Builders of lathes and gearboxes need a small lubrication pump with its own electric motor, as one unit that a fitter bolts down, pipes up and wires. Machines are often connected without a check of the phase order, and some reverse the pump's supply along with the spindle. A pump that then sucks its delivery line dry ruins the bearings. Oil must therefore leave by the same port whichever way the motor turns, with nobody setting anything.

The pump runs for whole shifts beside coolant and swarf, in rooms of 5 to 40 °C. Seals wear: the leak must show outside before it harms the motor. The pump end should come off and open with ordinary keys. The machine supplies the strainer, relief valve and motor breaker.

This is a middle-priced product. Cost matters, but a failed pump costs the owner far more than the pump did.

| Need | Target or limit |
|---|---|
| Volume | 6,000 a year |
| Delivery | at least 3 l/min of ISO VG 46 oil at 5 bar |
| Rotation | either way, same outlet |
| Pressure strength | three times working pressure |
| Motor output | 120 W continuous, as reserve for cold oil |
| Supply | three-phase, 380 V, 50 Hz; four-core cable, 6 mm across |
| Protection | IP44 |
| Overall size | 300 long, 150 wide, 130 mm high |
| Mass | 6.5 kg, so that one person can hold it in place |
| Mounting | IEC 56 feet: axis 56 mm high, holes 90 x 71 mm for M5 |
| Pipes | two G1/4 female ports |

## Design

## What 3 l/min at 5 bar asks for

A four-pole motor on 50 Hz turns at a little over 1400 r/min on a light load, so 3 l/min needs 2.1 cm³ a turn. I take 2.4 cm³, which leaves about 0.4 l/min for leakage.

- Ideal torque: 2.4 cm³ x 0.5 MPa / 2π = 0.19 N m.
- Hydraulic power: 3.4 l/min x 5 bar = 28 W.
- Design torque: 120 W at an estimated 1290 r/min = 0.89 N m. The drive is sized for this: the pump shaft's tang, 4 mm thick and 8 mm wide at its flats, sees 0.89 N m / (0.25 x 8 x 4² mm³) = 28 MPa of shear, and 16MnCr5 bears several hundred.

## One outlet for both rotations

| Choice | Taken | Alternative | Why it loses |
|---|---|---|---|
| Same outlet | gerotor whose offset swings over by half a turn | gear pump with four check valves | 24,000 valves a year, half of them in the suction; a 0.1 bar spring there costs over 1 m of lift |
| | | phase-order relay | fights the machines that reverse on purpose |
| Drive | separate pump shaft and Oldham coupling | rotor on the motor shaft | two spigots with 0.03 mm of play can put the pump 0.03 mm off axis; its bushes have 0.02 mm on the radius |
| Motor frame | extruded aluminium | cast iron, 5 mm wall | about 0.9 kg more, which breaks the mass limit |

Six lobes run inside seven, 1.5 mm off centre. The outer rotor turns in an eccentric ring, and the ring can turn in the body. When rotation reverses, the ring is carried through 180° to the other end of its track. Offset and rotation have then both reversed, so the flow has not.

A spring band on the outer rotor drags the ring round, even in a drained pump. Its grip is estimated at 13 N mm, against 2 N mm of friction on the ring. Once the pump delivers, the reaction torque also pushes the ring onto its stop: 0.89 N m / 18.65 mm = 48 N on a 2.5 mm pin.

## Clearances that make it pump

The inner rotor's tips run at radius 11.96 mm and its roots at 8.96 mm. At 12.46 mm wide, that gives π(11.96² − 8.96²) x 12.46, or 2.46 cm³ a turn; I count on 2.4.

The pocket is 12.5 ±0.015 mm deep and the rotors and ring are 12.46 ±0.005 mm wide, so end play stays between 0.02 and 0.06 mm. Iron and sintered steel expand much alike, and iron is a good running face for the rotors.

Both kidneys are in the body. Shallow relief grooves lengthen them, so that the closing chamber can empty almost until full mesh. The 8 mm passages carry 3.4 l/min at 1.1 m/s.

## Pressure, side load and leaks

At 5 bar the inner rotor pushes sideways with 23.9 x 12.46 x 0.5 = 149 N. Bushes on both sides share this; the cover's takes 82 N over 10 x 10 mm, or 0.8 MPa.

The cover sees at most π x 22.75² x 0.5 = 813 N. Three M6 screws close the pump, and three longer ones fix it to the motor, so the pump comes off unopened.

A drilling joins the seal's room to the inlet, so the lip never holds delivery pressure. Another vents the shaft's blind end. Oil that passes a worn seal meets a slinger and drips from a 5 mm weep hole under the adapter, where it is seen.

## A 120 W motor inside frame 56

The stator is 90 mm across and 50 mm long, with 24 slots and an air gap of 0.3 mm. Each slot holds 280 conductors of 0.335 mm wire. The estimated 0.48 A gives 5.4 A/mm².

The cage is A380, the alloy of the shields and feet. It conducts less than pure aluminium, so bars and end rings are large. I estimate 1430 r/min on the pump's load.

The stator is shrunk 0.1 mm into the frame. Aluminium outgrows steel by about 0.001 mm per kelvin at this diameter, so 80 K takes most of the grip away. A spring pin through the frame then holds the core.

Straight fan blades blow the same way in both rotations.

## Materials and processes at 6,000 a year

| Pieces | Material | Process | What it asks of the shape |
|---|---|---|---|
| Body, cover, adapter | cast iron | sand-cast, turned, drilled | draft; pocket and bush seat cut in one chucking |
| Rotors | sintered steel | pressed, sized, ground | straight walls; no quench, which could warp the lobes |
| Reversing ring | sintered steel | pressed, hardened, ground | track and recess open to opposite faces |
| Coupling | sintered steel | pressed, oiled | one slot in each face |
| Pump shaft | 16MnCr5 | turned, case-hardened, ground | journal larger than the nose |
| Motor shaft | C45 | turned, milled, ground | shoulders for both bearings |
| Frame | 6063-T6 | extruded, bored, drilled | ribs, pad and rails in one section |
| Shields, feet, cage | A380 | die-cast | draft, fillets; cage cast into its core |
| Cores | M400-50A | stamped, interlocked | even teeth |
| Insulation | polyester film | cut, formed hot | plain developed strips |
| Gasket, slinger | NBR | cut from sheet | flat outlines |
| Fan; block; cover | PP; PA6 V0; PC V0 | injection-moulded | draft; slides for the gland's hole and the catches |
| Cowl | DC01 | drawn, pierced | large corner radius |
| Drag band | spring steel | blanked, rolled | rolled tighter than it sits |
| Winding | enamelled copper | drawn in, varnished | copper fills under half the slot |
| Terminals; plates | brass C260; aluminium 1050-H14 | stamped | holes clear of edges and bends |

**Bought:** 6202 and 6201 bearings, wave washer, bronze bushes, lip seal, O-ring, pins, gland, plugs and screws.

## Assembly, with the pump as a unit

1. Wind the stator, shrink it into the frame from the rear and pin it. Add the feet.
2. Thread the leads through grommet, gasket and block. Connect them and snap the cover on.
3. Press the caged core onto the shaft, true its rim to the journals and balance it; then press the bearings on.
4. Fit front shield with adapter, rotor, wave washer, rear shield and tie screws, then slinger, fan and cowl.
5. Ream the dowel holes through pump body and cover together. Fit bushes, seal and pins.
6. Insert shaft with cross pin, inner rotor, then ring with outer rotor and band. Close the cover.
7. Set the coupling on the motor's tang, push the pump home and tighten three screws. Run it both ways.

The two dowels differ, 5 and 4 mm, so the cover and its stop pin fit one way only.

## Check against the brief

| Target | Verdict |
|---|---|
| 3 l/min at 5 bar | to be tested; 3.4 l/min before leakage |
| Same outlet both ways | to be tested; the stops are 180° apart, the band's grip is an estimate |
| Three times pressure | to be tested; at 15 bar the cover bends at about 22 MPa and three screws alone carry 40 MPa |
| 120 W continuous | to be tested for speed, and for heat at 40 °C |
| 380 V, 6 mm cable | winding to be tested; cable met, the gland grips 3 to 6.5 mm |
| IP44 | to be tested; the terminal cover laps its block with 0.2 mm of play |
| Size | met: 259 x 129 x 116 mm over screw heads, within 300 x 150 x 130 mm |
| Mass | to be weighed; estimate 5.8 kg against 6.5 kg |
| Feet and ports | met: axis 56 mm, holes 90 x 71 mm, slots 6 mm wide, two G1/4 |
| Leak shows outside | to be tested; weep hole and slinger provided |
| Whole shifts beside coolant and swarf, from 5 °C | not shown; needs an endurance run for rotor wear, a cold start on VG 46 oil, and a soak of the polycarbonate cover in coolant |
| Ordinary keys | met: with the pipes off, one 5 mm hex key takes the pump off and opens it |
| 6,000 a year, middle price | processes suit the volume; not costed |

**Trade-offs I accept:**
- The A380 cage slips more: about 1290 r/min at the full 120 W.
- The rotors are left unhardened to keep their shape, so they will wear sooner than the ring. Their life stays open: if the endurance run wears them too fast, they need a surface hardening without a quench.
- Body and cover are reamed as a pair and must be renewed as one.
- Pocket depth and ground widths need close limits.
- Only 0.8 mm of iron stands between the stop pin's hole and the O-ring groove, so the pin is bonded, not pressed.
- There is no relief valve inside; the line must have one.
- The pump must be wetted with oil before its first run.

design.py (build123d, millimetres) builds the pieces and their assembly, and ends with product, the parts list, where each made piece names the folder of its shop programs. Its other words: bodies: what moves as one, the first standing still; joins: how the copies of a body hold; joints: a tree, each at 0 in the pose drawn; holds_by: the pair that keeps a setting, or hand, or load; flexible: thin and springy; stops: copies that meet at the end of a range; couples: gears, screws, belts and cables; springs: their two ends; order: each copy with the way it comes from, and how far; show: about six seconds of the product at work; stands: false if it is held, hung or bolted down; mounted: what a wall, door or bench holds; in_place: wound, tied or threaded where it sits; yearly: how many are made in a year; spec: the ratings, loads, sizes and flows of such a product; harnesses: wires and cables with their ends, holds and runs, cut to length; tolerances: datums, sizes and fits that matter, by piece. Part 1 of 2:

FILE: design.py
"""Reversible gerotor lubrication pump, 2.4 cm3 a turn, on a 120 W three-phase motor of frame 56."""
from math import atan2, copysign, cos, hypot, pi, radians, sin, tan

from build123d import *


# Round pieces are built along their own Z, with Y up. In the product, y = 0 is the frame's front face.
AXIS_H = 56
CLEAR = {4: 4.5, 5: 5.5, 6: 6.4}
SLIP, CHAMFER = 0.03, 0.5  # play of spigots; lead-in at turned edges
UP = (Align.CENTER, Align.CENTER, Align.MIN)
DOWN = (Align.CENTER, Align.CENTER, Align.MAX)

# Frame
FRAME_D, FRAME_BORE, FRAME_L = 96, 90, 88
FRONT_BORE = 89  # leaves a shoulder that stops the stator
TIE_R, TIE_L, TIE_ANGLES = 50, 105, (30, 150, 270)
RIB_ROOT, RIB_R, RIB_BASE_W, RIB_TOP_W = 46.5, 54.2, 11, 6
BEAD_X, BEAD_R = 10.8, 1.1
PAD_X, PAD_W = 50, 30
RAIL_X, RAIL_W = 26, 9
LEAD_Y, LEAD_UP, LEAD_HOLE, GROMMET_BORE, GROMMET_L = 24.5, 3, 8, 4, 6

# Two feet: IEC 56, holes 90 x 71
FOOT_IN, FOOT_OUT, FOOT_L, FOOT_H, FOOT_R, FOOT_WALL, FOOT_DRAFT = 16, 54, 86, 7, 6, 3, 3
HOLES_ACROSS, HOLES_ALONG, SLOT_L, SLOT_W = 90, 71, 10, 6
FOOT_SCREW_PITCH = 60

# End shields
RIM_H, SPIGOT_H, BELL_R, BELL_WALL, DIE_DRAFT = 3, 3, 45, 3, 2
LUG_GAP, LUG_H, LUG_R = 1.5, 7, 54
FRONT_H, SHOULDER, FRONT_FLOOR, FRONT_LIP_D = 18.5, 8, 16, 26
REAR_H, REAR_FLOOR, REAR_LIP_D = 21.5, 18.5, 13
FRONT_BEARING, REAR_BEARING = (15, 35, 11), (12, 32, 10)  # 6202 and 6201, clearance C3, sealed on both sides
BEARING_FIT = 0.005  # the middle of k5, for the inner rings' seats
WAVE_H = 1.5  # fitted height of a wave washer that is 3 high when free
REAR_SEAT = REAR_FLOOR - WAVE_H - REAR_BEARING[2]
BOSS_W, BOSS_H = 8, 10
FACE_BOSS_D, FACE_BOSS_R, FACE_BOSS_ANGLES = 10, 36, (90, 210, 330)

# Cowl and fan
COWL_D, COWL_T, COWL_L, COWL_ROUND, COWL_Y = 110, 0.8, 57, 14, 89
COWL_SCREW_Y, COWL_ANGLES = 95, (90, 210, 330)
GRILLE_HOLE, GRILLE_PITCH, GRILLE_R = 6, 8, 34  # 10 from the blades
FAN_Y, FAN_D, FAN_WALL, FAN_HUB_D, FAN_HUB_L, BLADES, BLADE_H = 112, 90, 2, 15, 9, 8, 22
FAN_FIT, FAN_LAND = 0.1, 3  # the hub is this much tight on the shaft, over a land without draft

# Stator, 24 slots and 4 poles, and cage rotor
CORE_Y, CORE_L, STATOR_BORE, AIR_GAP, SHRINK_FIT = 30, 50, 52, 0.3, 0.1
CORE_PIN_D, CORE_PIN_L, CORE_PIN_HOLE_L = 3, 6, 3.2  # holds the stator when the hot frame eases its grip
SLOTS, TOOTH_W, SLOT_MOUTH, SLOT_IN, SLOT_OUT = 24, 3, 2, 27, 35.5
FILM_T, CUFF, WEDGE_CENTRE, WEDGE_END = 0.2, 3, 28.8, 31.5
HEAD_IN, HEAD_OUT, HEAD_L, SEPARATOR_W = 27, 39.5, 15, 13
SEPARATOR_R = (HEAD_IN + HEAD_OUT) / 2
BARS, BAR_IN, BAR_OUT, ROTOR_TOOTH_W, SKEW = 18, 14.5, 23.1, 3.4, 15
END_RING_IN, END_RING_OUT, END_RING_L = 10, 25.5, 7
ROTOR_D = STATOR_BORE - 2 * AIR_GAP

# Motor shaft
NOSE_Y, NOSE_D, COLLAR_D, CORE_SEAT_D, NECK_D, TAIL_D = -37, 14.5, 19, 16, 15.5, 11.8
FAN_SEAT_D, FAN_FLAT, SHAFT_END_Y = 10, 4, 125
CLIP_D, CLIP_T, CLIP_GROOVE_W = 9.6, 1, 1.1  # DIN 471, 10 x 1
SLINGER_Y, SLINGER_D, SLINGER_BORE, SLINGER_T = -20, 32, 14, 2

# Oldham coupling between two crossed tangs; it takes up 0.5 of offset
TANG_T, TANG_L, TANG_ROOT, TANG_PLAY, PUMP_NOSE_D = 4, 7.5, 0.5, 0.1, 9
COUPLING_D, COUPLING_WEB, COUPLING_SLOT_H, FLOAT = 22, 3, 7, 0.5
COUPLING_L = COUPLING_WEB + 2 * COUPLING_SLOT_H

# Adapter
ADAPTER_D, ADAPTER_L, BAND_D, BAND_L = 76, 40.5, 75.5, 8
REGISTER_D, REGISTER_H, MOUNT_R = 42, 4, 28
WEEP_D, WEEP_Z = 5, 22  # lets out what passes the shaft seal, on the underside

# Pump housing
PUMP_D, BODY_L, COVER_T, SAND_DRAFT = 66.5, 33, 9, 1.2
PORT_X, PORT_Z, PORT_BOSS_R = 42, 13, 12
PORT_THREAD, PORT_PITCH, PORT_DEPTH, PORT_SEAT_D, PORT_SEAT_H = 13.16, 1.337, 14.5, 21, 1.5  # G1/4 port, ISO 228
PORT_DRILL, PORT_DRILL_L, PASSAGE_D, PASSAGE_X = 11.8, 17, 8, 10.5
BOLT_R, BLACK_ANGLES, PAINTED_ANGLES = 27, (90, 210, 330), (30, 150, 270)
DOWEL_L, DOWEL_IN = 14, 6
DOWELS = ((5, 120), (4, 300))  # diameter and angle: they differ, so that the cover and its stop pin fit one way only
NOSE_BOSS_D, NOSE_BOSS_H = 31, 10
POCKET_D, POCKET_H = 40, 12.5
KIDNEY_R, KIDNEY_W, KIDNEY_ARC, KIDNEY_H = 11, 4, 100, 8.5
RELIEF_R, RELIEF_W, RELIEF_ARC, RELIEF_H = 13, 2, 142, 1.5  # lets the oil out of the chamber that closes at full mesh
BUSH_D, BODY_BUSH_L, COVER_BUSH_L, COVER_BORE_L, BUSH_LEAD = 12, 15, 10, 14, 0.25
SEAL_D, SEAL_H, DRAIN_ROOM_D, DRAIN_ROOM_H, DRAIN_D, DRAIN_X = 22, 7, 20, 2, 2.5, -8.5
VENT_ANGLE, VENT_L = 18, 14
ORING_D, ORING_CORD, GROOVE_W, GROOVE_H = 42, 1.5, 2, 1.15

# Gerotor, 6 lobes in 7
LOBES, OFFSET, LOBE_CIRCLE_R, LOBE_R, ROOT_R, OUTER_D = 7, 1.5, 14.5, 4, 13.7, 32
TIP_PLAY, END_PLAY, RIM_PLAY, JOURNAL_PLAY, RING_PLAY = 0.04, 0.04, 0.05, 0.04, 0.2
RING_CHAMFER = 0.3  # clears the tool's radius in the pocket's corner
DRAG_T, DRAG_W, DRAG_ARC, DRAG_FREE, DRAG_ROOM, RING_EAR_ARC = 0.4, 5, 326, 28, 0.6, 30
ROTOR_W = POCKET_H - END_PLAY
POCKET_TOL, WIDTH_TOL = 0.015, 0.005  # plus or minus: the end play stays between 0.02 and 0.06
STOP_D, STOP_L, STOP_OUT, STOP_R, TRACK_R, TRACK_H = 2.5, 8, 2.7, 18.65, 17.25, 3
STOP_HOLE = STOP_D + 0.02  # room for retaining compound: a tight fit would crack the iron beside the O-ring groove
JOURNAL_D, PUMP_SHAFT_L, PUMP_NOSE_L = 10, 63, 9
PIN_D, PIN_L, PIN_HOLE, PIN_PLAY, PIN_GROOVE_H = 3, 14, 3.05, 0.1, 3.2

# Terminals
BLOCK_Y, BLOCK_L, BLOCK_SCREW_PITCH, EAR_T, EAR_W = 33, 61, 53, 4.3, 22
BRIDGE_L, BRIDGE_W, DECK_H, DECK_T = 44.4, 22.4, 12, 2.5
BAY, BARRIER_T, BARRIER_H = 10, 1.2, 8.5
LID_L, LID_W, LID_H, LID_WALL, LID_PLAY, MOULD_DRAFT = 45, 26, 23, 1.6, 0.2, 0.7
BARB, BARB_W, BARB_H, CATCH_H = 0.5, 2.4, 3, 2.5
GASKET_T, GASKET_H, GASKET_W = 1, 0.85, 3.5  # free, squeezed, and its width along the block
ENTRY_FRONT, ENTRY_KNEE, ENTRY_Y, ENTRY_WALL, ROOF_H, ROOF_SLOPE = -2, -14, -30.5, 1.8, 22, 15  # the cable entry under the block
GLAND_D, GLAND_PITCH, GLAND_Y, GLAND_Z, GLAND_BOSS_W, GLAND_BOSS_L = 12, 1.5, -22, 8.5, 16, 6  # M12 x 1.5
STRIP_T, STRIP_W, STRIP_SPAN, LEG_W, LEG_L, COLLAR_H = 1.6, 7, 16, 3, 8, 1.4
SCREW_HOLE, LEG_PLAY, STAKE, LUG_T, EARTH_DROP = 3.4, 0.1, 0.6, 0.8, 4.5
EARTH_X, *BAY_X = [(i - 1.5) * BAY for i in range(4)]  # earth, then U, V and W
TERMINAL_H = DECK_H + COLLAR_H + STRIP_T

# Plates
PLATE_Y, PLATE_L, PLATE_W, PLATE_T, PLATE_PITCH = 45.5, 56, 19, 0.5, 50
DISC_D, DISC_PITCH, RIVET_D, RIVET_L, RIVET_HOLE = 25, 19, 2, 3, 2.2

PUMP_SHAFT_Y = NOSE_Y - COUPLING_WEB - 2 * FLOAT
BODY_Y = -FRONT_H - ADAPTER_L
JOINT_Y = BODY_Y - BODY_L
POCKET_Y = JOINT_Y + POCKET_H
PIN_Y = POCKET_Y - PIN_D / 2 - PIN_PLAY
FACE_Y = JOINT_Y - COVER_T
STATIONS = {"front seat": -FRONT_FLOOR, "collar": FRONT_BEARING[2] - FRONT_FLOOR, "core": CORE_Y, "neck": CORE_Y + CORE_L,
            "rear seat": FRAME_L + REAR_SEAT, "tail": FRAME_L + REAR_SEAT + REAR_BEARING[2] + 1, "fan": FAN_Y, "clip": FAN_Y + FAN_HUB_L}


def on_circle(radius, angles):
    return [(radius * cos(radians(a)), radius * sin(radians(a))) for a in angles]


def lean(height, angle):
    return height * tan(radians(angle))


def outline(*points, plane=Plane.XZ):
    """A closed section through (u, v) or (u, v, corner radius)."""
    with BuildSketch(plane) as section:
        Polygon(*[p[:2] for p in points], align=None)
        for u, v, radius in (p for p in points if len(p) == 3):
            fillet(section.vertices().sort_by_distance((u, v, 0))[0], radius)
    return section.sketch


def drilled(d, depth, thread=0, thread_depth=0):
    """A blind hole from z = 0 down, with the drill's point and its thread."""
    mouth = [(thread / 2, 0), (thread / 2, -thread_depth), (d / 2, -thread_depth)] if thread else [(d / 2, 0)]
    with BuildPart() as hole:
        revolve(outline((0, 0), *mouth, (d / 2, -depth), (0, -depth - lean(d / 2, 31))), Axis.Z)
    return hole.part


def tang_cheeks():
    """What is milled off a shaft's end at z = 0 to leave a tang."""
    flank = TANG_T / 2
    with BuildPart() as cheeks:
        extrude(outline((flank - CHAMFER, 0), (NOSE_D, 0), (NOSE_D, TANG_L), (flank, TANG_L, TANG_ROOT), (flank, CHAMFER)), NOSE_D, both=True)
        mirror(about=Plane.YZ)
    return cheeks.part


def rib_section(tip):
    """The section of a tie-screw rib or lug, along X."""
    return outline((RIB_ROOT - 2, -RIB_BASE_W / 2), (RIB_ROOT, -RIB_BASE_W / 2), (tip, -RIB_TOP_W / 2, 1), (tip, RIB_TOP_W / 2, 1),
                   (RIB_ROOT, RIB_BASE_W / 2), (RIB_ROOT - 2, RIB_BASE_W / 2), plane=Plane.XY)


# ---------------------------------------------------------------- motor

def frame_section(bore, rail_stock=0):
    with BuildSketch() as section:
        Circle(FRAME_D / 2)
        with Locations(*[Rot(0, 0, a) for a in TIE_ANGLES]):
            add(rib_section(RIB_R))
        Rectangle(2 * BEAD_X, FRAME_D / 2 + 0.1, align=(Align.CENTER, Align.MIN))
        with Locations((-BEAD_X, FRAME_D / 2 - BEAD_R / 2), (BEAD_X, FRAME_D / 2 - BEAD_R / 2)):
            SlotOverall(4 * BEAD_R, 2 * BEAD_R, rotation=90)
        RectangleRounded(PAD_X, PAD_W, 0.6, align=(Align.MIN, Align.CENTER))
        with Locations((-RAIL_X, 0), (RAIL_X, 0)):
            RectangleRounded(RAIL_W, AXIS_H - FOOT_H + rail_stock, 0.6, align=(Align.CENTER, Align.MAX))
        Circle(bore / 2, mode=Mode.SUBTRACT)
        with Locations(*on_circle(TIE_R, TIE_ANGLES)):
            Circle(CLEAR[4] / 2, mode=Mode.SUBTRACT)
    return section.sketch


LAND_R = FRAME_D / 2 + 0.1
FRAME_HOLES = [  # mouth, way in, diameter, depth, tapped
    *[((x, FOOT_H - AXIS_H, (s * FOOT_SCREW_PITCH - FRAME_L) / 2), (0, 1, 0), 5, 13, True) for x in (-RAIL_X, RAIL_X) for s in (-1, 1)],
    *[((PAD_X, 0, -BLOCK_Y + s * BLOCK_SCREW_PITCH / 2), (-1, 0, 0), 4, 7, True) for s in (-1, 1)],
    ((PAD_X, -EARTH_DROP, -BLOCK_Y - EARTH_X), (-1, 0, 0), 4, 7, True),
    ((PAD_X, LEAD_UP, -LEAD_Y), (-1, 0, 0), LEAD_HOLE, 7, False),
    ((0, LAND_R, -CORE_Y - CORE_L / 2), (0, -1, 0), CORE_PIN_D, 5, False),
    *[((0, LAND_R, -PLATE_Y + s * PLATE_PITCH / 2), (0, -1, 0), RIVET_D, 5, False) for s in (-1, 1)]]


def make_frame():
    with BuildPart() as frame:
        extrude(frame_section(FRONT_BORE), FRAME_L, dir=(0, 0, -1))
        with Locations((0, 0, -CORE_Y)):
            Cylinder(FRAME_BORE / 2, FRAME_L - CORE_Y, align=DOWN, mode=Mode.SUBTRACT)
        chamfer([min(frame.edges().group_by(Axis.Z)[end], key=lambda e: abs(e.length - pi * FRAME_BORE)) for end in (0, -1)], CHAMFER)
        for mouth, way, d, depth, _ in FRAME_HOLES:
            with Locations(Plane(mouth, z_dir=way)):
                Cylinder(d / 2, depth, align=UP, mode=Mode.SUBTRACT)
    return frame.part


def foot_casting():
    """The right foot, about the motor's middle."""
    # Cored out underneath between the bolt pads
    edge, rib, pad_x, pad_y = FOOT_OUT - FOOT_WALL, FOOT_L / 2 - FOOT_WALL, (HOLES_ACROSS - SLOT_L) / 2 - FOOT_WALL, (HOLES_ALONG - SLOT_W) / 2 - FOOT_WALL
    deck = FOOT_H - FOOT_WALL
    with BuildPart() as foot:
        extrude(outline((FOOT_IN, -FOOT_L / 2, 2), (FOOT_OUT, -FOOT_L / 2, FOOT_R), (FOOT_OUT, FOOT_L / 2, FOOT_R), (FOOT_IN, FOOT_L / 2, 2),
                        plane=Plane.XY), FOOT_H, taper=FOOT_DRAFT)
        fillet(foot.edges().group_by(Axis.Z)[-1], 0.8)
        extrude(outline((FOOT_IN + FOOT_WALL, FOOT_WALL / 2, 2), (edge, FOOT_WALL / 2, 2), (edge, pad_y, 2), (pad_x, pad_y, 2), (pad_x, rib, 2),
                        (FOOT_IN + FOOT_WALL, rib, 2), plane=Plane.XY), deck, taper=2 * FOOT_DRAFT, mode=Mode.SUBTRACT)
        fillet(foot.edges().filter_by_position(Axis.Z, deck - 0.01, deck + 0.01), 1)
        with BuildSketch():
            with Locations((HOLES_ACROSS / 2, HOLES_ALONG / 2)):
                SlotOverall(SLOT_L, SLOT_W)
        extrude(amount=FOOT_H, taper=-FOOT_DRAFT, mode=Mode.SUBTRACT)
        split(bisect_by=Plane.XZ, keep=Keep.BOTTOM)
        mirror(about=Plane.XZ)
    return foot.part


FOOT_SCREWS = [(RAIL_X, s * FOOT_SCREW_PITCH / 2) for s in (-1, 1)]


def make_foot():
    with BuildPart() as foot:
        add(foot_casting())
        with Locations(*FOOT_SCREWS):
            Hole(CLEAR[5] / 2)
    return foot.part


def shield_bell(frame_bore, height, bore, mouth, floor, lip, register=0):
    """An end shield with its spigot, bearing hub and three lugs; z = 0 lies on the frame."""
    inner, roof, hub, knee = BELL_R - BELL_WALL, height - BELL_WALL, bore / 2 + BELL_WALL, lean(BELL_WALL, 22.5)
    spigot, register_r = (frame_bore - SLIP) / 2, (REGISTER_D - SLIP) / 2
    nose = [(register_r, height), (register_r, height + register), (register_r - BELL_WALL, height + register),
            (register_r - BELL_WALL - lean(register, 5), height, 0.8)] if register else []
    with BuildPart() as shield:
        with BuildSketch(Plane.XY.offset(LUG_GAP)):
            with Locations(*[Rot(0, 0, a) for a in TIE_ANGLES]):
                add(rib_section(LUG_R))
        extrude(amount=LUG_H, taper=DIE_DRAFT)
        revolve(outline((inner + lean(SPIGOT_H + roof - SHOULDER, DIE_DRAFT), -SPIGOT_H), (spigot, -SPIGOT_H), (spigot, 0), (FRAME_D / 2, 0),
                        (FRAME_D / 2, RIM_H), (BELL_R + lean(height - RIM_H, DIE_DRAFT), RIM_H, 0.8), (BELL_R, height - SHOULDER, 12),
                        (BELL_R - SHOULDER, height, 5), *nose, (lip / 2, height), (lip / 2, floor), (bore / 2, floor),
                        (bore / 2, mouth + CHAMFER), (bore / 2 + CHAMFER, mouth), (hub, mouth), (hub + lean(roof - mouth, 3), roof, 1.5),
                        (BELL_R - SHOULDER - knee, roof, 5 - BELL_WALL), (inner, height - SHOULDER - knee, 12 - BELL_WALL)), Axis.Z)
    return shield.part


def front_bell():
    with BuildPart() as shield:
        with Locations(*[(*p, FRONT_H - SHOULDER) for p in on_circle(FACE_BOSS_R, FACE_BOSS_ANGLES)]):
            Cone(FACE_BOSS_D / 2 + lean(SHOULDER, DIE_DRAFT), FACE_BOSS_D / 2, SHOULDER - CHAMFER, align=UP)
        Cone(BELL_R + SHOULDER / 2, BELL_R - 1.5 * SHOULDER, FRONT_H - 2, align=UP, mode=Mode.SUBTRACT)
        add(shield_bell(FRONT_BORE, FRONT_H, FRONT_BEARING[1], FRONT_FLOOR - FRONT_BEARING[2], FRONT_FLOOR, FRONT_LIP_D, REGISTER_H))
    return shield.part


def make_front_shield():
    with BuildPart() as shield:
        add(front_bell())
        with Locations(*on_circle(TIE_R, TIE_ANGLES)):
            Hole(CLEAR[4] / 2)
        with Locations(*on_circle(MOUNT_R, PAINTED_ANGLES)):
            Hole(CLEAR[5] / 2)
    return shield.part


COWL_SEAT_R = COWL_D / 2 - COWL_T


def rear_bell():
    with BuildPart() as shield:
        add(shield_bell(FRAME_BORE, REAR_H, REAR_BEARING[1], REAR_SEAT, REAR_FLOOR, REAR_LIP_D))
        with BuildSketch(Plane.XY.offset(LUG_GAP)):
            with Locations(*[Rot(0, 0, a) * Pos(COWL_SEAT_R - 0.02, 0) for a in COWL_ANGLES]):
                RectangleRounded(COWL_SEAT_R - BELL_R + 2, BOSS_W, 2, align=(Align.MAX, Align.CENTER))
        extrude(amount=BOSS_H, taper=1)
    return shield.part


def make_rear_shield():
    with BuildPart() as shield:
        add(rear_bell())
        with Locations(*on_circle(TIE_R, TIE_ANGLES)):
            Hole(2)
        with Locations(*[Rot(0, 0, a) * Pos(COWL_SEAT_R, 0, COWL_SCREW_Y - FRAME_L) * Rot(0, 90, 0) for a in COWL_ANGLES]):
            add(drilled(3.3, 9.5, 4, 8), mode=Mode.SUBTRACT)
    return shield.part


GRILLE = [(i * GRILLE_PITCH, j * GRILLE_PITCH) for i in range(-4, 5) for j in range(-4, 5) if hypot(i, j) * GRILLE_PITCH < GRILLE_R]


def make_cowl():
    with BuildPart() as cowl:
        revolve(outline((COWL_SEAT_R, 0), (COWL_D / 2, 0), (COWL_D / 2, COWL_L, COWL_ROUND), (0, COWL_L), (0, COWL_L - COWL_T),
                        (COWL_SEAT_R, COWL_L - COWL_T, COWL_ROUND - COWL_T)), Axis.Z)
        with BuildSketch(Plane.XY.offset(COWL_L)):
            with Locations(*GRILLE):
                RectangleRounded(GRILLE_HOLE, GRILLE_HOLE, 1)
        extrude(amount=-COWL_T, mode=Mode.SUBTRACT)
        with Locations(*[Rot(0, 0, a) * Pos(COWL_D / 2, 0, COWL_SCREW_Y - COWL_Y) * Rot(0, 90, 0) for a in COWL_ANGLES]):
            Hole(CLEAR[4] / 2, 3)
    return cowl.part


def make_fan():
    """Straight blades, so that it blows in either rotation."""
    with BuildPart() as fan:
        Cylinder(FAN_D / 2, FAN_WALL, align=UP)
        with BuildSketch(Plane.XY.offset(FAN_WALL)):
            Circle(FAN_HUB_D / 2)
        extrude(amount=FAN_HUB_L - FAN_WALL, taper=1)
        with BuildSketch(Plane.XY.offset(FAN_WALL)):
            with PolarLocations(FAN_D / 2 - 0.5, BLADES):
                Rectangle(FAN_D / 2 - FAN_HUB_D / 2 + 1, 0.9 * FAN_WALL, align=(Align.MAX, Align.CENTER))
        extrude(amount=BLADE_H, taper=MOULD_DRAFT)
        revolve(outline((0, FAN_HUB_L), (FAN_HUB_D / 2 - 1, FAN_HUB_L), (FAN_HUB_D / 2 + 2, FAN_HUB_L - 2), (FAN_D / 4, FAN_WALL + BLADE_H),
                        (0, FAN_WALL + BLADE_H)), Axis.Z, mode=Mode.SUBTRACT)
        with BuildSketch(Plane.XY.offset(FAN_LAND)) as seat:
            Circle((FAN_SEAT_D - FAN_FIT) / 2)
            split(bisect_by=Plane.YZ.offset(FAN_FLAT - FAN_FIT / 2), keep=Keep.BOTTOM)
        extrude(amount=-FAN_LAND, mode=Mode.SUBTRACT)
        extrude(seat.sketch, FAN_HUB_L - FAN_LAND, taper=-MOULD_DRAFT, mode=Mode.SUBTRACT)
    return fan.part


SLOT_HALF = pi / SLOTS


def slot_radius(centre):
    return centre * sin(SLOT_HALF) - TOOTH_W / 2


def slot_section(inset=0.0, start=SLOT_IN, centre=SLOT_OUT):
    """A slot along X between teeth of even width: square at start, round about centre."""
    r = slot_radius(centre) - inset
    neck = (start, r / cos(SLOT_HALF) - (centre - start) * tan(SLOT_HALF))
    flank = (centre - r * sin(SLOT_HALF), r * cos(SLOT_HALF))
    with BuildSketch() as slot:
        with BuildLine():
            Polyline(flank, neck, (neck[0], -neck[1]), (flank[0], -flank[1]))
            ThreePointArc((flank[0], -flank[1]), (centre + copysign(r, centre - start), 0), flank)
        make_face()
    return slot.sketch


def stator_stack(stock=0):
    with BuildPart() as core:
        with BuildSketch():
            Circle((FRAME_BORE + SHRINK_FIT) / 2 + stock)
            Circle(STATOR_BORE / 2, mode=Mode.SUBTRACT)
            with PolarLocations(0, SLOTS):
                add(slot_section(), mode=Mode.SUBTRACT)
            with PolarLocations(SLOT_IN, SLOTS):
                Rectangle(4, SLOT_MOUTH, mode=Mode.SUBTRACT)
        extrude(amount=CORE_L)
    return core.part


CORE_PIN_AT = (0, (FRAME_BORE + SHRINK_FIT) / 2, CORE_L / 2)


def make_stator_core():
    # The pin's hole is drilled through frame and core together after shrinking; here in each by itself
    with BuildPart() as core:
        add(stator_stack())
        with Locations(Plane(CORE_PIN_AT, z_dir=(0, 1, 0))):
            add(drilled(CORE_PIN_D, CORE_PIN_HOLE_L), mode=Mode.SUBTRACT)
    return core.part


def make_slot_wedge():
    """A U of film that shuts a slot's mouth; its legs lap the liner's by 3."""
    with BuildPart() as wedge:
        with BuildSketch(Plane.XY.offset(-CUFF)):
            add(slot_section(FILM_T, WEDGE_END, WEDGE_CENTRE))
            add(slot_section(2 * FILM_T, WEDGE_END, WEDGE_CENTRE), mode=Mode.SUBTRACT)
        extrude(amount=CORE_L + 2 * CUFF)
    return wedge.part


def make_slot_liner():
    with BuildPart() as liner:
        with BuildSketch(Plane.XY.offset(-CUFF)):
            add(slot_section(start=SLOT_IN + 0.05))
            add(slot_section(FILM_T), mode=Mode.SUBTRACT)
        extrude(amount=CORE_L + 2 * CUFF)
    return liner.part


SEPARATOR_Z = (-CUFF - HEAD_L, CORE_L + CUFF + HEAD_L - SEPARATOR_W)


def make_phase_separator():
    """A band of film between the two tiers of a winding head, where the phases cross."""
    return make_ring(2 * SEPARATOR_R + FILM_T, 2 * SEPARATOR_R - FILM_T, SEPARATOR_W)


def make_winding():
    """The room of the three phases, joined in star: 280 conductors in each slot."""
    with BuildPart() as winding:
        with BuildSketch(Plane.XY.offset(-CUFF)):
            with PolarLocations(0, SLOTS):
                add(slot_section(FILM_T, WEDGE_END) + slot_section(2 * FILM_T, WEDGE_END, WEDGE_CENTRE))
        extrude(amount=CORE_L + 2 * CUFF)
        for near, far in ((-CUFF, -CUFF - HEAD_L), (CORE_L + CUFF, CORE_L + CUFF + HEAD_L)):
            revolve(outline((HEAD_IN, near), (HEAD_OUT, near), (HEAD_OUT, far, 5), (HEAD_IN, far, 5)), Axis.Z)
        with Locations(*[(0, 0, z) for z in SEPARATOR_Z]):
            add(make_phase_separator(), mode=Mode.SUBTRACT)
    return winding.part


def skewed_bar():
    """A pear-shaped bar between teeth of even width."""
    half = pi / BARS
    low, high = [centre * sin(half) - ROTOR_TOOTH_W / 2 for centre in (BAR_IN, BAR_OUT)]
    foot, head = [(centre - r * sin(half), r * cos(half)) for centre, r in ((BAR_IN, low), (BAR_OUT, high))]
    with BuildSketch() as bar:
        with BuildLine():
            Line(foot, head)
            ThreePointArc(head, (BAR_OUT + high, 0), (head[0], -head[1]))
            Line((head[0], -head[1]), (foot[0], -foot[1]))
            ThreePointArc((foot[0], -foot[1]), (BAR_IN - low, 0), foot)
        make_face()
    return Solid.extrude_linear_with_rotation(bar.face(), (0, 0, 0), (0, 0, CORE_L), SKEW)


def make_rotor_core(stock=0):
    # The rim is cut true to the journals, and the rotor is balanced, with cage and shaft in it; here the core by itself
    with BuildPart() as core:
        Cylinder(ROTOR_D / 2 + stock, CORE_L, align=UP)
        Hole(CORE_SEAT_D / 2)
        with PolarLocations(0, BARS):
            add(skewed_bar(), mode=Mode.SUBTRACT)
    return core.part


def cage_ring(near, far):
    draft = lean(END_RING_L, 5)
    with BuildPart() as ring:
        revolve(outline((END_RING_IN, near), (END_RING_OUT, near), (END_RING_OUT - draft, far, 1), (END_RING_IN + draft, far, 1)), Axis.Z)
    return ring.part


def make_cage():
    # Die-cast in A380, not in pure aluminium, with larger bars and rings: 1290 r/min at 120 W and 1430 on the pump's load
    with BuildPart() as cage:
        add([cage_ring(0, -END_RING_L), cage_ring(CORE_L, CORE_L + END_RING_L)])
        with PolarLocations(0, BARS):
            add(skewed_bar())
    return cage.part


# Each step of the motor shaft: diameter, from, to
SHAFT_STEPS = list(zip((NOSE_D, FRONT_BEARING[0] + BEARING_FIT, COLLAR_D, CORE_SEAT_D + 0.04, NECK_D, REAR_BEARING[0] + BEARING_FIT, TAIL_D,
                        FAN_SEAT_D, CLIP_D, FAN_SEAT_D),
                       ends := (NOSE_Y, *STATIONS.values(), STATIONS["clip"] + CLIP_GROOVE_W), (*ends[1:], SHAFT_END_Y)))


def make_motor_shaft():
    """Built with Z to the rear. The nose ends in a tang for the coupling."""
    with BuildPart() as shaft:
        revolve(outline((0, NOSE_Y), *[(d / 2, z) for d, *span in SHAFT_STEPS for z in span], (0, SHAFT_END_Y)), Axis.Z)
        chamfer([shaft.edges().sort_by(Axis.Z)[i] for i in (0, -1)], CHAMFER)
        with Locations((0, 0, NOSE_Y)):
            add(tang_cheeks(), mode=Mode.SUBTRACT)
        with Locations((FAN_FLAT, 0, FAN_Y)):
            Box(FAN_SEAT_D, FAN_SEAT_D, SHAFT_END_Y - FAN_Y, align=(Align.MIN, Align.CENTER, Align.MIN), mode=Mode.SUBTRACT)
    return shaft.part


def make_slinger():
    """Throws oil off the shaft before it reaches the front bearing."""
    return make_ring(SLINGER_D, SLINGER_BORE, SLINGER_T)


def drafted(length, width, height, x=0.0, y=0.0):
    """A block on z = 0 with a mould's draft."""
    with BuildPart() as block:
        with BuildSketch():
            with Locations((x, y)):
                Rectangle(length, width)
        extrude(amount=height, taper=MOULD_DRAFT)
    return block.part


TUNNEL_X, SILL_Y = 2 * BAY - BARRIER_T / 2, ENTRY_WALL - BRIDGE_W / 2
GLAND_SEAT = Plane((LID_L / 2 + LID_PLAY, GLAND_Y, GLAND_Z), z_dir=(1, 0, 0))
CATCHES = [Pos(s * (TUNNEL_X + BRIDGE_L / 2) / 2, y) * Rot(0, 0, 0 if y > 0 else 180)  # at the four corners, with Y outward
           for s, y in ((-1, BRIDGE_W / 2), (1, BRIDGE_W / 2), (-1, -BRIDGE_W / 2), (1, ENTRY_Y))]


def entry_plan(grow):
    front, back, top = -BAY - BARRIER_T / 2, LID_L / 2 - LID_WALL - LID_PLAY, 1 - BRIDGE_W / 2
    with BuildSketch() as plan:
        Polygon((front, top), (front, ENTRY_KNEE), (ENTRY_FRONT, ENTRY_Y), (back, ENTRY_Y), (back, top), align=None)
        offset(amount=grow, kind=Kind.INTERSECTION)
    return plan.sketch


def entry(grow):
    """The outside of the cable entry under its sloping roof, grown all round."""
    roof = Plane((0, -LID_W / 2, ROOF_H), x_dir=(1, 0, 0)).rotated((ROOF_SLOPE, 0, 0))
    with BuildPart() as box:
        extrude(entry_plan(grow), ROOF_H + 0.5, taper=MOULD_DRAFT)
        split(bisect_by=roof.offset(grow - LID_PLAY - LID_WALL), keep=Keep.BOTTOM)
    return box.part


def gland_boss(grow=0.0):
    with BuildPart() as boss:
        add(drafted(GLAND_BOSS_L + 1, GLAND_BOSS_W + 2 * grow, GLAND_Z + GLAND_BOSS_W / 2 + grow, GLAND_SEAT.origin.X - (GLAND_BOSS_L - 1) / 2, GLAND_Y))
        fillet(boss.edges().filter_by(Axis.X).group_by(Axis.Z)[-1], GLAND_BOSS_W / 2 - 0.5 + grow)
        split(bisect_by=GLAND_SEAT, keep=Keep.BOTTOM)
    return boss.part


def block_tunnel():
    """The room under the deck: open at the top, and into the cable entry."""
    door_x, door_y = ENTRY_WALL - BAY - BARRIER_T / 2 + 0.1, -BRIDGE_W / 2 - 0.5
    with BuildPart() as tunnel:
        extrude(outline((-TUNNEL_X, SILL_Y), (door_x, SILL_Y), (door_x, door_y), (TUNNEL_X - 0.6, door_y), (TUNNEL_X, SILL_Y), (TUNNEL_X, LID_W),
                        (-TUNNEL_X, LID_W), plane=Plane.XY), DECK_H - DECK_T, taper=MOULD_DRAFT)
    return tunnel.part


def block_moulding(gland_hole):
    """A bridge on two ears, with a bay for each phase and a well down to the earth screw; below it the cable entry."""
    tip = LID_PLAY + BARB
    with BuildPart() as block:
        add(entry(0))
        with BuildSketch(Plane.XY.offset(ENTRY_WALL)):
            add([entry_plan(-ENTRY_WALL), entry_plan(-ENTRY_WALL).moved(Pos(0, 2 * ENTRY_WALL))])
        extrude(amount=LID_H, taper=-MOULD_DRAFT, mode=Mode.SUBTRACT)
        add([drafted(BLOCK_L, EAR_W, EAR_T), drafted(BRIDGE_L, BRIDGE_W, DECK_H), gland_boss(),
             drafted(BRIDGE_L / 2 - TUNNEL_X, -ENTRY_Y, DECK_H, (BRIDGE_L / 2 + TUNNEL_X) / 2, ENTRY_Y / 2)])
        with BuildSketch(Plane.XY.offset(DECK_H)):
            with GridLocations(BAY, 0, 5, 1):
                Rectangle(BARRIER_T, BRIDGE_W - 0.5)
        extrude(amount=BARRIER_H, taper=MOULD_DRAFT)
        add(block_tunnel(), mode=Mode.SUBTRACT)
        barb = outline((-0.3, CATCH_H), (tip, CATCH_H), (tip, CATCH_H + 0.5), (-0.3, CATCH_H + BARB_H), plane=Plane.YZ)
        extrude([(place * barb).face() for place in CATCHES], BARB_W / 2, both=True)
        with BuildSketch():
            with GridLocations(BLOCK_SCREW_PITCH, 0, 2, 1):
                Circle(CLEAR[4] / 2)
            with Locations((EARTH_X, -EARTH_DROP)):
                RectangleRounded(BAY - BARRIER_T - 0.1, 2 * EARTH_DROP, 1)
            with Locations(*[(x, 0) for x in BAY_X]):
                Circle(SCREW_HOLE / 2)
                with GridLocations(0, STRIP_SPAN - STRIP_T, 1, 2):
                    Rectangle(LEG_W + LEG_PLAY, STRIP_T + LEG_PLAY)
        extrude(amount=DECK_H, mode=Mode.SUBTRACT)
        with Locations(*[(GLAND_SEAT.origin.X - GLAND_BOSS_L / 2, GLAND_Y + s * (GLAND_D - 1) / 2) for s in (-1, 1)]):  # cores the boss's corners out
            Box(3, 3, 2.5, align=UP, mode=Mode.SUBTRACT)
        with Locations(GLAND_SEAT):
            Cylinder(gland_hole / 2, GLAND_BOSS_L + 0.5, align=DOWN, mode=Mode.SUBTRACT)
    return block.part


def make_terminal_block():
    return block_moulding(GLAND_D)


GASKET_OUTLINE = [(s * x, y) for s in (1, -1) for x, y in
                  [(LID_L / 2, 0.5 - PAD_W / 2), (LID_L / 2, -EAR_W / 2), (BLOCK_L / 2, -EAR_W / 2), (BLOCK_L / 2, EAR_W / 2), (LID_L / 2, EAR_W / 2),
                   (LID_L / 2, LID_W / 2)][::s]]
GASKET_WINDOW = (LID_L - 2 * GASKET_W + 1.4, LID_W - 2 * GASKET_W)


def make_terminal_gasket():
    """Seals block and cover on the frame's pad."""
    with BuildPart() as gasket:
        with BuildSketch():
            Polygon(*GASKET_OUTLINE, align=None)
            RectangleRounded(*GASKET_WINDOW, 0.5, mode=Mode.SUBTRACT)
            with GridLocations(BLOCK_SCREW_PITCH, 0, 2, 1):
                Circle(CLEAR[4] / 2, mode=Mode.SUBTRACT)
        extrude(amount=GASKET_T)
    return gasket.part


def terminal_saddle():
    """A brass saddle with a tapped collar; z = 0 is its underside. Its legs pass through the deck."""
    span, t = STRIP_SPAN / 2, STRIP_T
    with BuildPart() as terminal:
        extrude(outline((-span, t - LEG_L), (-span, t, 2 * t), (span, t, 2 * t), (span, t - LEG_L), (span - t, t - LEG_L), (span - t, 0, t),
                        (t - span, 0, t), (t - span, t - LEG_L), plane=Plane.YZ), LEG_W / 2, both=True)
        with BuildSketch():
            RectangleRounded(STRIP_W, STRIP_W + 1, 1)
        extrude(amount=t)
        Cylinder((3 + t) / 2, COLLAR_H, align=DOWN)
        Hole(1.5)
    return terminal.part


def make_terminal():
    """The collar stands on the deck, and a lug is staked up from each leg under it."""
    span, under = STRIP_SPAN / 2, -COLLAR_H - DECK_T
    with BuildPart() as terminal:
        add(terminal_saddle())
        for s in (-1, 1):
            extrude(outline((s * span, under), (s * (span + STAKE), under), (s * span, under - 2 * STAKE), plane=Plane.YZ), LEG_W / 3, both=True)
    return terminal.part


def cover_room():
    """The cover's hollow, with the notches for the block's ends and the gland's boss."""
    inside, reach = LID_W - 2 * LID_WALL, LID_PLAY - ENTRY_Y
    with BuildPart() as room:
        add([drafted(LID_L - 2 * LID_WALL, inside, LID_H - LID_WALL), drafted(BLOCK_L, inside, DECK_H), entry(LID_PLAY), gland_boss(LID_PLAY),
             drafted(BLOCK_L / 2 - TUNNEL_X, reach, DECK_H, (BLOCK_L / 2 + TUNNEL_X) / 2, -reach / 2)])
    return room.part


def cover_pockets(reach=1.0):
    """A blind pocket for each barb; it runs out at the wall's end."""
    with BuildPart() as pockets:
        for place in CATCHES:
            with Locations(Pos(copysign(reach / 2, place.position.X), 0, CATCH_H - 0.05) * place):
                Box(BARB_W + 0.4 + reach, 2 * (LID_PLAY + BARB + 0.05), BARB_H, align=UP)
    return pockets.part


def make_terminal_cover():
    """Laps the block's walls all round, and snaps over its four barbs."""
    with BuildPart() as cover:
        add(drafted(LID_L, LID_W, LID_H))
        fillet(cover.edges().group_by(Axis.Z)[-1], LID_WALL)
        add(entry(LID_PLAY + LID_WALL))
        add([cover_room(), cover_pockets()], mode=Mode.SUBTRACT)
    return cover.part


def make_rating_plate():
    with BuildPart() as plate:
        with BuildSketch():
            RectangleRounded(PLATE_W, PLATE_L, 0.5)
            with GridLocations(0, PLATE_PITCH, 1, 2):
                Circle(RIVET_HOLE / 2, mode=Mode.SUBTRACT)
        extrude(amount=PLATE_T)
    return plate.part


# ---------------------------------------------------------------- pump

M6_HOLE, M5_HOLE = (5, 17.5, 6, 15), (4.2, 13, 5, 11)  # drill, depth, thread, depth


def make_adapter():
    with BuildPart() as adapter:
        revolve(outline((REGISTER_D / 2, 0), (ADAPTER_D / 2, 0), (ADAPTER_D / 2, ADAPTER_L - BAND_L), (BAND_D / 2, ADAPTER_L - BAND_L),
                        (BAND_D / 2, ADAPTER_L), (REGISTER_D / 2, ADAPTER_L)), Axis.Z)
        chamfer([*adapter.edges().group_by(Axis.Z)[0], *adapter.edges().group_by(Axis.Z)[-1]], CHAMFER)
        with Locations(*[(*p, ADAPTER_L) for p in on_circle(BOLT_R, BLACK_ANGLES)]):
            add(drilled(*M6_HOLE), mode=Mode.SUBTRACT)
        with Locations(*[Pos(*p) * Rot(180, 0, 0) for p in on_circle(MOUNT_R, PAINTED_ANGLES)]):
            add(drilled(*M5_HOLE), mode=Mode.SUBTRACT)
        with Locations(Plane((0, 0, WEEP_Z), z_dir=(0, -1, 0))):
            Cylinder(WEEP_D / 2, ADAPTER_D, align=UP, mode=Mode.SUBTRACT)
    return adapter.part


def coupling_slot(shaft_d, angle):
    with BuildSketch() as slot:
        RectangleRounded(TANG_T + TANG_PLAY, shaft_d + 2 * FLOAT, 0.5, rotation=angle)
    return slot.sketch


def make_coupling():
    """A slot in each face, at right angles; it floats between the two tangs."""
    with BuildPart() as coupling:
        Cylinder(COUPLING_D / 2, COUPLING_L, align=UP)
        extrude(coupling_slot(NOSE_D, 0), COUPLING_SLOT_H, mode=Mode.SUBTRACT)
        extrude(Pos(0, 0, COUPLING_L) * coupling_slot(PUMP_NOSE_D, 90), -COUPLING_SLOT_H, mode=Mode.SUBTRACT)
    return coupling.part


def body_casting(stock=0):
    """The barrel with its two port bosses; z = 0 lies on the adapter."""
    flank = PORT_BOSS_R + lean(PORT_Z + stock, SAND_DRAFT)
    with BuildPart() as body:
        with BuildSketch(Plane.YZ):
            with BuildLine():
                side = Line((flank, -stock), (PORT_BOSS_R, PORT_Z))
                TangentArc(side @ 1, (-PORT_BOSS_R, PORT_Z), tangent=(0, 1))
                Polyline((-PORT_BOSS_R, PORT_Z), (-flank, -stock), side @ 0)
            make_face()
        extrude(amount=PORT_X + stock, both=True)
        with Locations((0, 0, -stock)):
            Cone(PUMP_D / 2 + lean(BODY_L + stock, SAND_DRAFT), PUMP_D / 2 - lean(stock, SAND_DRAFT), BODY_L + 2 * stock, align=UP)
        fillet([e for e in body.edges() if e.geom_type not in (GeomType.LINE, GeomType.CIRCLE)], 2)
    return body.part


SEAL_Z = SEAL_H - REGISTER_H
SEAL_SEAT = [(SEAL_D / 2 + CHAMFER, -REGISTER_H), (SEAL_D / 2, 1 - REGISTER_H), (SEAL_D / 2, SEAL_Z), (DRAIN_ROOM_D / 2, SEAL_Z),
             (DRAIN_ROOM_D / 2, SEAL_Z + DRAIN_ROOM_H), (BUSH_D / 2, SEAL_Z + DRAIN_ROOM_H)]


def make_pump_body():
    floor = BODY_L - POCKET_H
    with BuildPart() as body:
        add(body_casting())
        Cylinder((REGISTER_D - SLIP) / 2, REGISTER_H, align=DOWN)
        revolve(outline((0, -REGISTER_H), *SEAL_SEAT, (BUSH_D / 2, floor - BUSH_LEAD), (BUSH_D / 2 + BUSH_LEAD, floor), (POCKET_D / 2, floor),
                        (POCKET_D / 2, BODY_L), (0, BODY_L)), Axis.Z, mode=Mode.SUBTRACT)
        for radius, width, span, depth in ((KIDNEY_R, KIDNEY_W, KIDNEY_ARC, KIDNEY_H), (RELIEF_R, RELIEF_W, RELIEF_ARC, RELIEF_H)):
            with BuildSketch(Plane.XY.offset(floor)):
                for middle in (0, 180):  # outlet and inlet
                    with BuildLine():
                        arc = CenterArc((0, 0), radius, middle - span / 2, span)
                    SlotArc(arc, width)
            extrude(amount=-depth, mode=Mode.SUBTRACT)
        with Locations(*[Plane((s * (PORT_X - PORT_SEAT_H), 0, PORT_Z), z_dir=(s, 0, 0)) for s in (-1, 1)]):
            Cylinder(PORT_SEAT_D / 2, PORT_SEAT_H, align=UP, mode=Mode.SUBTRACT)
            add(drilled(PORT_DRILL, PORT_DRILL_L, PORT_THREAD, PORT_DEPTH), mode=Mode.SUBTRACT)
            add(drilled(PASSAGE_D, PORT_X - PORT_SEAT_H - PASSAGE_X), mode=Mode.SUBTRACT)
        with Locations(Pos(DRAIN_X, 0, SEAL_Z) * Rot(180, 0, 0)):  # drains the seal to the inlet
            add(drilled(DRAIN_D, PORT_Z - SEAL_Z), mode=Mode.SUBTRACT)
        with Locations(*on_circle(BOLT_R, BLACK_ANGLES)):
            Hole(CLEAR[6] / 2)
        with Locations(*[(*p, BODY_L) for p in on_circle(BOLT_R, PAINTED_ANGLES)]):
            add(drilled(*M6_HOLE), mode=Mode.SUBTRACT)
        for d, angle in DOWELS:
            with Locations(Rot(0, 0, angle) * Pos(BOLT_R, 0, BODY_L)):
                add(drilled(d, DOWEL_IN + 2), mode=Mode.SUBTRACT)
    return body.part


COVER_FACE = [(NOSE_BOSS_D / 2, COVER_T + NOSE_BOSS_H, 2), (NOSE_BOSS_D / 2 + 0.5, COVER_T, 3), (PUMP_D / 2, COVER_T, 1)]
GROOVE_R = (ORING_D + ORING_CORD) / 2
VENT_AT, VENT_WAY = (-KIDNEY_R, 0, 0), (sin(radians(VENT_ANGLE)), 0, cos(radians(VENT_ANGLE)))


def make_pump_cover():
    # The dowel holes are reamed through cover and body together, on a mandrel in the bush seats; here in each by itself
    with BuildPart() as cover:
        revolve(outline((0, 0), (0, COVER_T + NOSE_BOSS_H), *COVER_FACE, (PUMP_D / 2, 0)), Axis.Z)
        Cylinder(BUSH_D / 2, COVER_BORE_L, align=UP, mode=Mode.SUBTRACT)
        Cone(BUSH_D / 2 + BUSH_LEAD, BUSH_D / 2, BUSH_LEAD, align=UP, mode=Mode.SUBTRACT)
        with BuildSketch():
            Circle(GROOVE_R + GROOVE_W / 2)
            Circle(GROOVE_R - GROOVE_W / 2, mode=Mode.SUBTRACT)
        extrude(amount=GROOVE_H, mode=Mode.SUBTRACT)
        with Locations(*on_circle(BOLT_R, BLACK_ANGLES + PAINTED_ANGLES)):
            Hole(CLEAR[6] / 2)
        for d, angle in DOWELS:
            with Locations(Rot(0, 0, angle) * Pos(BOLT_R, 0)):
                Hole(d / 2)
        with Locations(Pos(STOP_R, 0) * Rot(180, 0, 0)):
            add(drilled(STOP_HOLE, STOP_L - STOP_OUT + 1), mode=Mode.SUBTRACT)
        with Locations(*[(s * DISC_PITCH / 2, 0, COVER_T + NOSE_BOSS_H) for s in (-1, 1)]):
            add(drilled(RIVET_D, RIVET_L), mode=Mode.SUBTRACT)
        with Locations(Plane(VENT_AT, z_dir=VENT_WAY).reverse()):  # vents the shaft's end to the inlet, so that no pressure thrusts it
            add(drilled(DRAIN_D, VENT_L), mode=Mode.SUBTRACT)
            Cylinder(DRAIN_D / 2, 1, align=UP, mode=Mode.SUBTRACT)
    return cover.part


def make_pump_plate():
    with BuildPart() as plate:
        Cylinder(DISC_D / 2, PLATE_T, align=UP)
        with GridLocations(DISC_PITCH, 0, 2, 1):
            Hole(RIVET_HOLE / 2)
    return plate.part


def trochoid(t):
    """A point of the inner rotor: the path of an outer lobe's centre, moved in by the lobe's radius."""
    normal = atan2(LOBE_CIRCLE_R * sin(t) + LOBES * OFFSET * sin(LOBES * t), LOBE_CIRCLE_R * cos(t) + LOBES * OFFSET * cos(LOBES * t))
    return (LOBE_CIRCLE_R * sin(t) + OFFSET * sin(LOBES * t) - (LOBE_R + TIP_PLAY) * sin(normal),
            LOBE_CIRCLE_R * cos(t) + OFFSET * cos(LOBES * t) - (LOBE_R + TIP_PLAY) * cos(normal))


def pin_groove():
    with BuildSketch() as groove:
        RectangleRounded(PIN_D + PIN_PLAY, PIN_L + 0.6, 0.4)
    return groove.sketch


def inner_rotor_section(stock=0):
    with BuildSketch() as section:
        with BuildLine():
            for start in range(0, 360, 30):
                Spline(*[trochoid(radians(-start - a)) for a in range(0, 31, 2)])
        make_face()
        Circle(JOURNAL_D / 2 - stock, mode=Mode.SUBTRACT)
    return section.face()


def make_inner_rotor():
    """The groove in its rear face takes the drive pin."""
    with BuildPart() as rotor:
        extrude(inner_rotor_section(), ROTOR_W, dir=(0, 0, 1))
        extrude(pin_groove(), PIN_GROOVE_H, mode=Mode.SUBTRACT)
    return rotor.part


def outer_rotor_section(stock=0):
    with BuildSketch() as section:
        Circle((OUTER_D - RIM_PLAY) / 2 + stock)
        with BuildSketch(mode=Mode.SUBTRACT) as chambers:
            Circle(ROOT_R)
            with PolarLocations(LOBE_CIRCLE_R, LOBES, start_angle=-90):
                Circle(LOBE_R, mode=Mode.SUBTRACT)
            fillet([v for v in chambers.vertices() if abs(hypot(v.X, v.Y) - ROOT_R) < 0.01], 0.8)
    return section.face()


def make_outer_rotor():
    with BuildPart() as rotor:
        extrude(outer_rotor_section(), ROTOR_W, dir=(0, 0, 1))
    return rotor.part


def stop_track():
    with BuildSketch() as track:
        with Locations((0, -STOP_D / 2)):
            Rectangle(2 * POCKET_D, POCKET_D, align=(Align.CENTER, Align.MIN))
        Circle(TRACK_R, mode=Mode.SUBTRACT)
    return track.sketch


def ring_section(stock=0):
    with BuildSketch() as section:
        Circle((POCKET_D - RING_PLAY) / 2 + stock)
        with Locations((0, -OFFSET)):
            Circle(OUTER_D / 2 - stock, mode=Mode.SUBTRACT)
    return section.face()


def open_ring(inner, outer, gap):
    """A ring about the origin that lacks gap degrees at the top."""
    with BuildSketch() as ring:
        Circle(outer)
        Circle(inner, mode=Mode.SUBTRACT)
        Polygon((0, 0), *on_circle(2 * outer, (90 - gap / 2, 90 + gap / 2)), align=None, mode=Mode.SUBTRACT)
    return ring.sketch


DRAG_R, DRAG_RECESS_H = (OUTER_D - RIM_PLAY) / 2, DRAG_W + 0.3


def drag_recess():
    return Pos(0, -OFFSET) * open_ring(OUTER_D / 2 - 1, OUTER_D / 2 + DRAG_ROOM, RING_EAR_ARC)


def make_drag_band():
    """Grips the outer rotor with about 13 N mm, wet or drained; one end pushes the ring's ear, and eases the grip at the stop."""
    with BuildPart() as band:
        extrude(open_ring(DRAG_R, DRAG_R + DRAG_T, 360 - DRAG_ARC), DRAG_W)
    return band.part


def make_reversing_ring():
    """The drag band takes it half a turn along, until an end of its track meets the stop pin."""
    with BuildPart() as ring:
        extrude(ring_section(), ROTOR_W, dir=(0, 0, 1))
        chamfer(ring.edges().group_by(Axis.Z)[0].sort_by(SortBy.LENGTH)[-1], RING_CHAMFER)
        extrude(drag_recess(), DRAG_RECESS_H, mode=Mode.SUBTRACT)
        with BuildSketch(Plane.XY.offset(ROTOR_W)):
            add(stop_track())
        extrude(amount=-TRACK_H, mode=Mode.SUBTRACT)
    return ring.part


JOURNAL_R = (JOURNAL_D - JOURNAL_PLAY) / 2
PUMP_SHAFT_PROFILE = [(PUMP_NOSE_D / 2 - CHAMFER, 0), (PUMP_NOSE_D / 2, CHAMFER), (PUMP_NOSE_D / 2, PUMP_NOSE_L), (JOURNAL_R, PUMP_NOSE_L + 1.5),
                      (JOURNAL_R, PUMP_SHAFT_L - CHAMFER), (JOURNAL_R - CHAMFER, PUMP_SHAFT_L)]

def make_pump_shaft():
    """The nose is thinner than the journal, so that its tang passes the seal's lip."""
    with BuildPart() as shaft:
        revolve(outline((0, 0), *PUMP_SHAFT_PROFILE, (0, PUMP_SHAFT_L)), Axis.Z)
        add(tang_cheeks(), rotation=(0, 0, 90), mode=Mode.SUBTRACT)
        with Locations(Plane((0, 0, PUMP_SHAFT_Y - PIN_Y), z_dir=(0, 1, 0))):
            Hole(PIN_HOLE / 2)
    return shaft.part


# ---------------------------------------------------------------- bought parts

# Bearings, bushes, the spring pin and all sprung or toothed washers are drawn as plain rings of their fitted sizes
def make_ring(outer, bore, height):
    with BuildPart() as ring:
        Cylinder(outer / 2, height, align=UP)
        Hole(bore / 2)
    return ring.part


def make_pin(d, length):
    with BuildPart() as pin:
        Cylinder(d / 2, length, align=UP)
        chamfer(pin.edges().filter_by(GeomType.CIRCLE), d / 10)
    return pin.part


def make_socket_screw(d, length, head_d, head_h, key, edge=0.5):
    with BuildPart() as screw:
        Cylinder(head_d / 2, head_h, align=UP)
        fillet(screw.edges().sort_by(Axis.Z)[-1], edge)
        Cylinder(d / 2, length, align=DOWN)
        chamfer(screw.edges().sort_by(Axis.Z)[0], 0.6)
        with BuildSketch(Plane.XY.offset(head_h)):
            RegularPolygon(key / 2, 6, major_radius=False)
        extrude(amount=-0.66 * key, mode=Mode.SUBTRACT)
    return screw.part


def make_pan_screw(d, length):
    head_d, head_h = {3: (5.6, 2.4), 4: (8, 3.1)}[d]
    with BuildPart() as screw:
        revolve(outline((0, -length), (0.38 * d, -length), (d / 2, 0.12 * d - length), (d / 2, 0), (head_d / 2, 0),
                        (head_d / 2, head_h, 0.55 * head_h), (0, head_h)), Axis.Z)
        with BuildSketch(Plane.XY.offset(head_h)):
            Rectangle(d, d / 4)
            Rectangle(d / 4, d)
        extrude(amount=-0.6 * head_h, mode=Mode.SUBTRACT)
    return screw.part


def make_rivet():
    with BuildPart() as rivet:
        revolve(outline((0, -RIVET_L), (RIVET_D / 2, -RIVET_L), (RIVET_D / 2, 0), (RIVET_D, 0), (RIVET_D, 1.3, 1.2), (0, 1.3)), Axis.Z)
    return rivet.part


def make_lip_seal():
    """The lip faces the oil, at +Z."""
    out, lip = SEAL_D / 2, JOURNAL_D / 2 - 0.15
    with BuildPart() as seal:
        revolve(outline((lip + 1, 0), (out, 0), (out, SEAL_H), (out - 1.5, SEAL_H), (out - 1.5, 1.5), (lip + 2, 1.5), (lip + 2, SEAL_H - 1),
                        (lip + 0.7, SEAL_H - 1), (lip, SEAL_H - 2)), Axis.Z)
    return seal.part


def make_oring():
    with BuildPart() as ring:
        Torus(GROOVE_R, ORING_CORD / 2)
    return ring.part


def make_clip():
    with BuildPart() as clip:
        with BuildSketch():
            add(open_ring(CLIP_D / 2, CLIP_D / 2 + 1.8, 40))
            with Locations(*on_circle(CLIP_D / 2 + 1.7, (70, 110))):
                Circle(1.6)
                Circle(0.75, mode=Mode.SUBTRACT)
        extrude(amount=CLIP_T)
    return clip.part


def make_grommet():
    with BuildPart() as grommet:
        Cylinder(LEAD_HOLE / 2, GROMMET_L, align=DOWN)
        with Locations((0, 0, 0.5), (0, 0, -GROMMET_L - 0.5)):
            Cylinder(LEAD_HOLE / 2 + 1, 1)
        Hole(GROMMET_BORE / 2)
    return grommet.part


def make_gland():
    with BuildPart() as gland:
        revolve(outline((3.25, -GLAND_BOSS_L), (GLAND_D / 2, -GLAND_BOSS_L), (GLAND_D / 2, 6), (7.25, 6), (7.25, 19, 3.5), (3.25, 19)), Axis.Z)
        for z, height in ((0, 3.5), (6, 6)):
            with BuildSketch(Plane.XY.offset(z)):
                RegularPolygon(7.5, 6, major_radius=False)
                Circle(3.25, mode=Mode.SUBTRACT)
            extrude(amount=height)
    return gland.part


# ---------------------------------------------------------------- assembly

def front(y, x=0.0, up=0.0):
    """On the axis at y, with the piece's Z toward the pump's cover."""
    return Location((x, y, AXIS_H + up), (90, 0, 0))


def rear(y):
    return front(y) * Rot(0, 180, 0)


def pad(along, out, up=0.0):
    """On the terminal pad, with the piece's X to the rear and its Z outward."""
    return Plane((PAD_X + out, BLOCK_Y + along, AXIS_H + up), x_dir=(0, 1, 0), z_dir=(1, 0, 0)).location
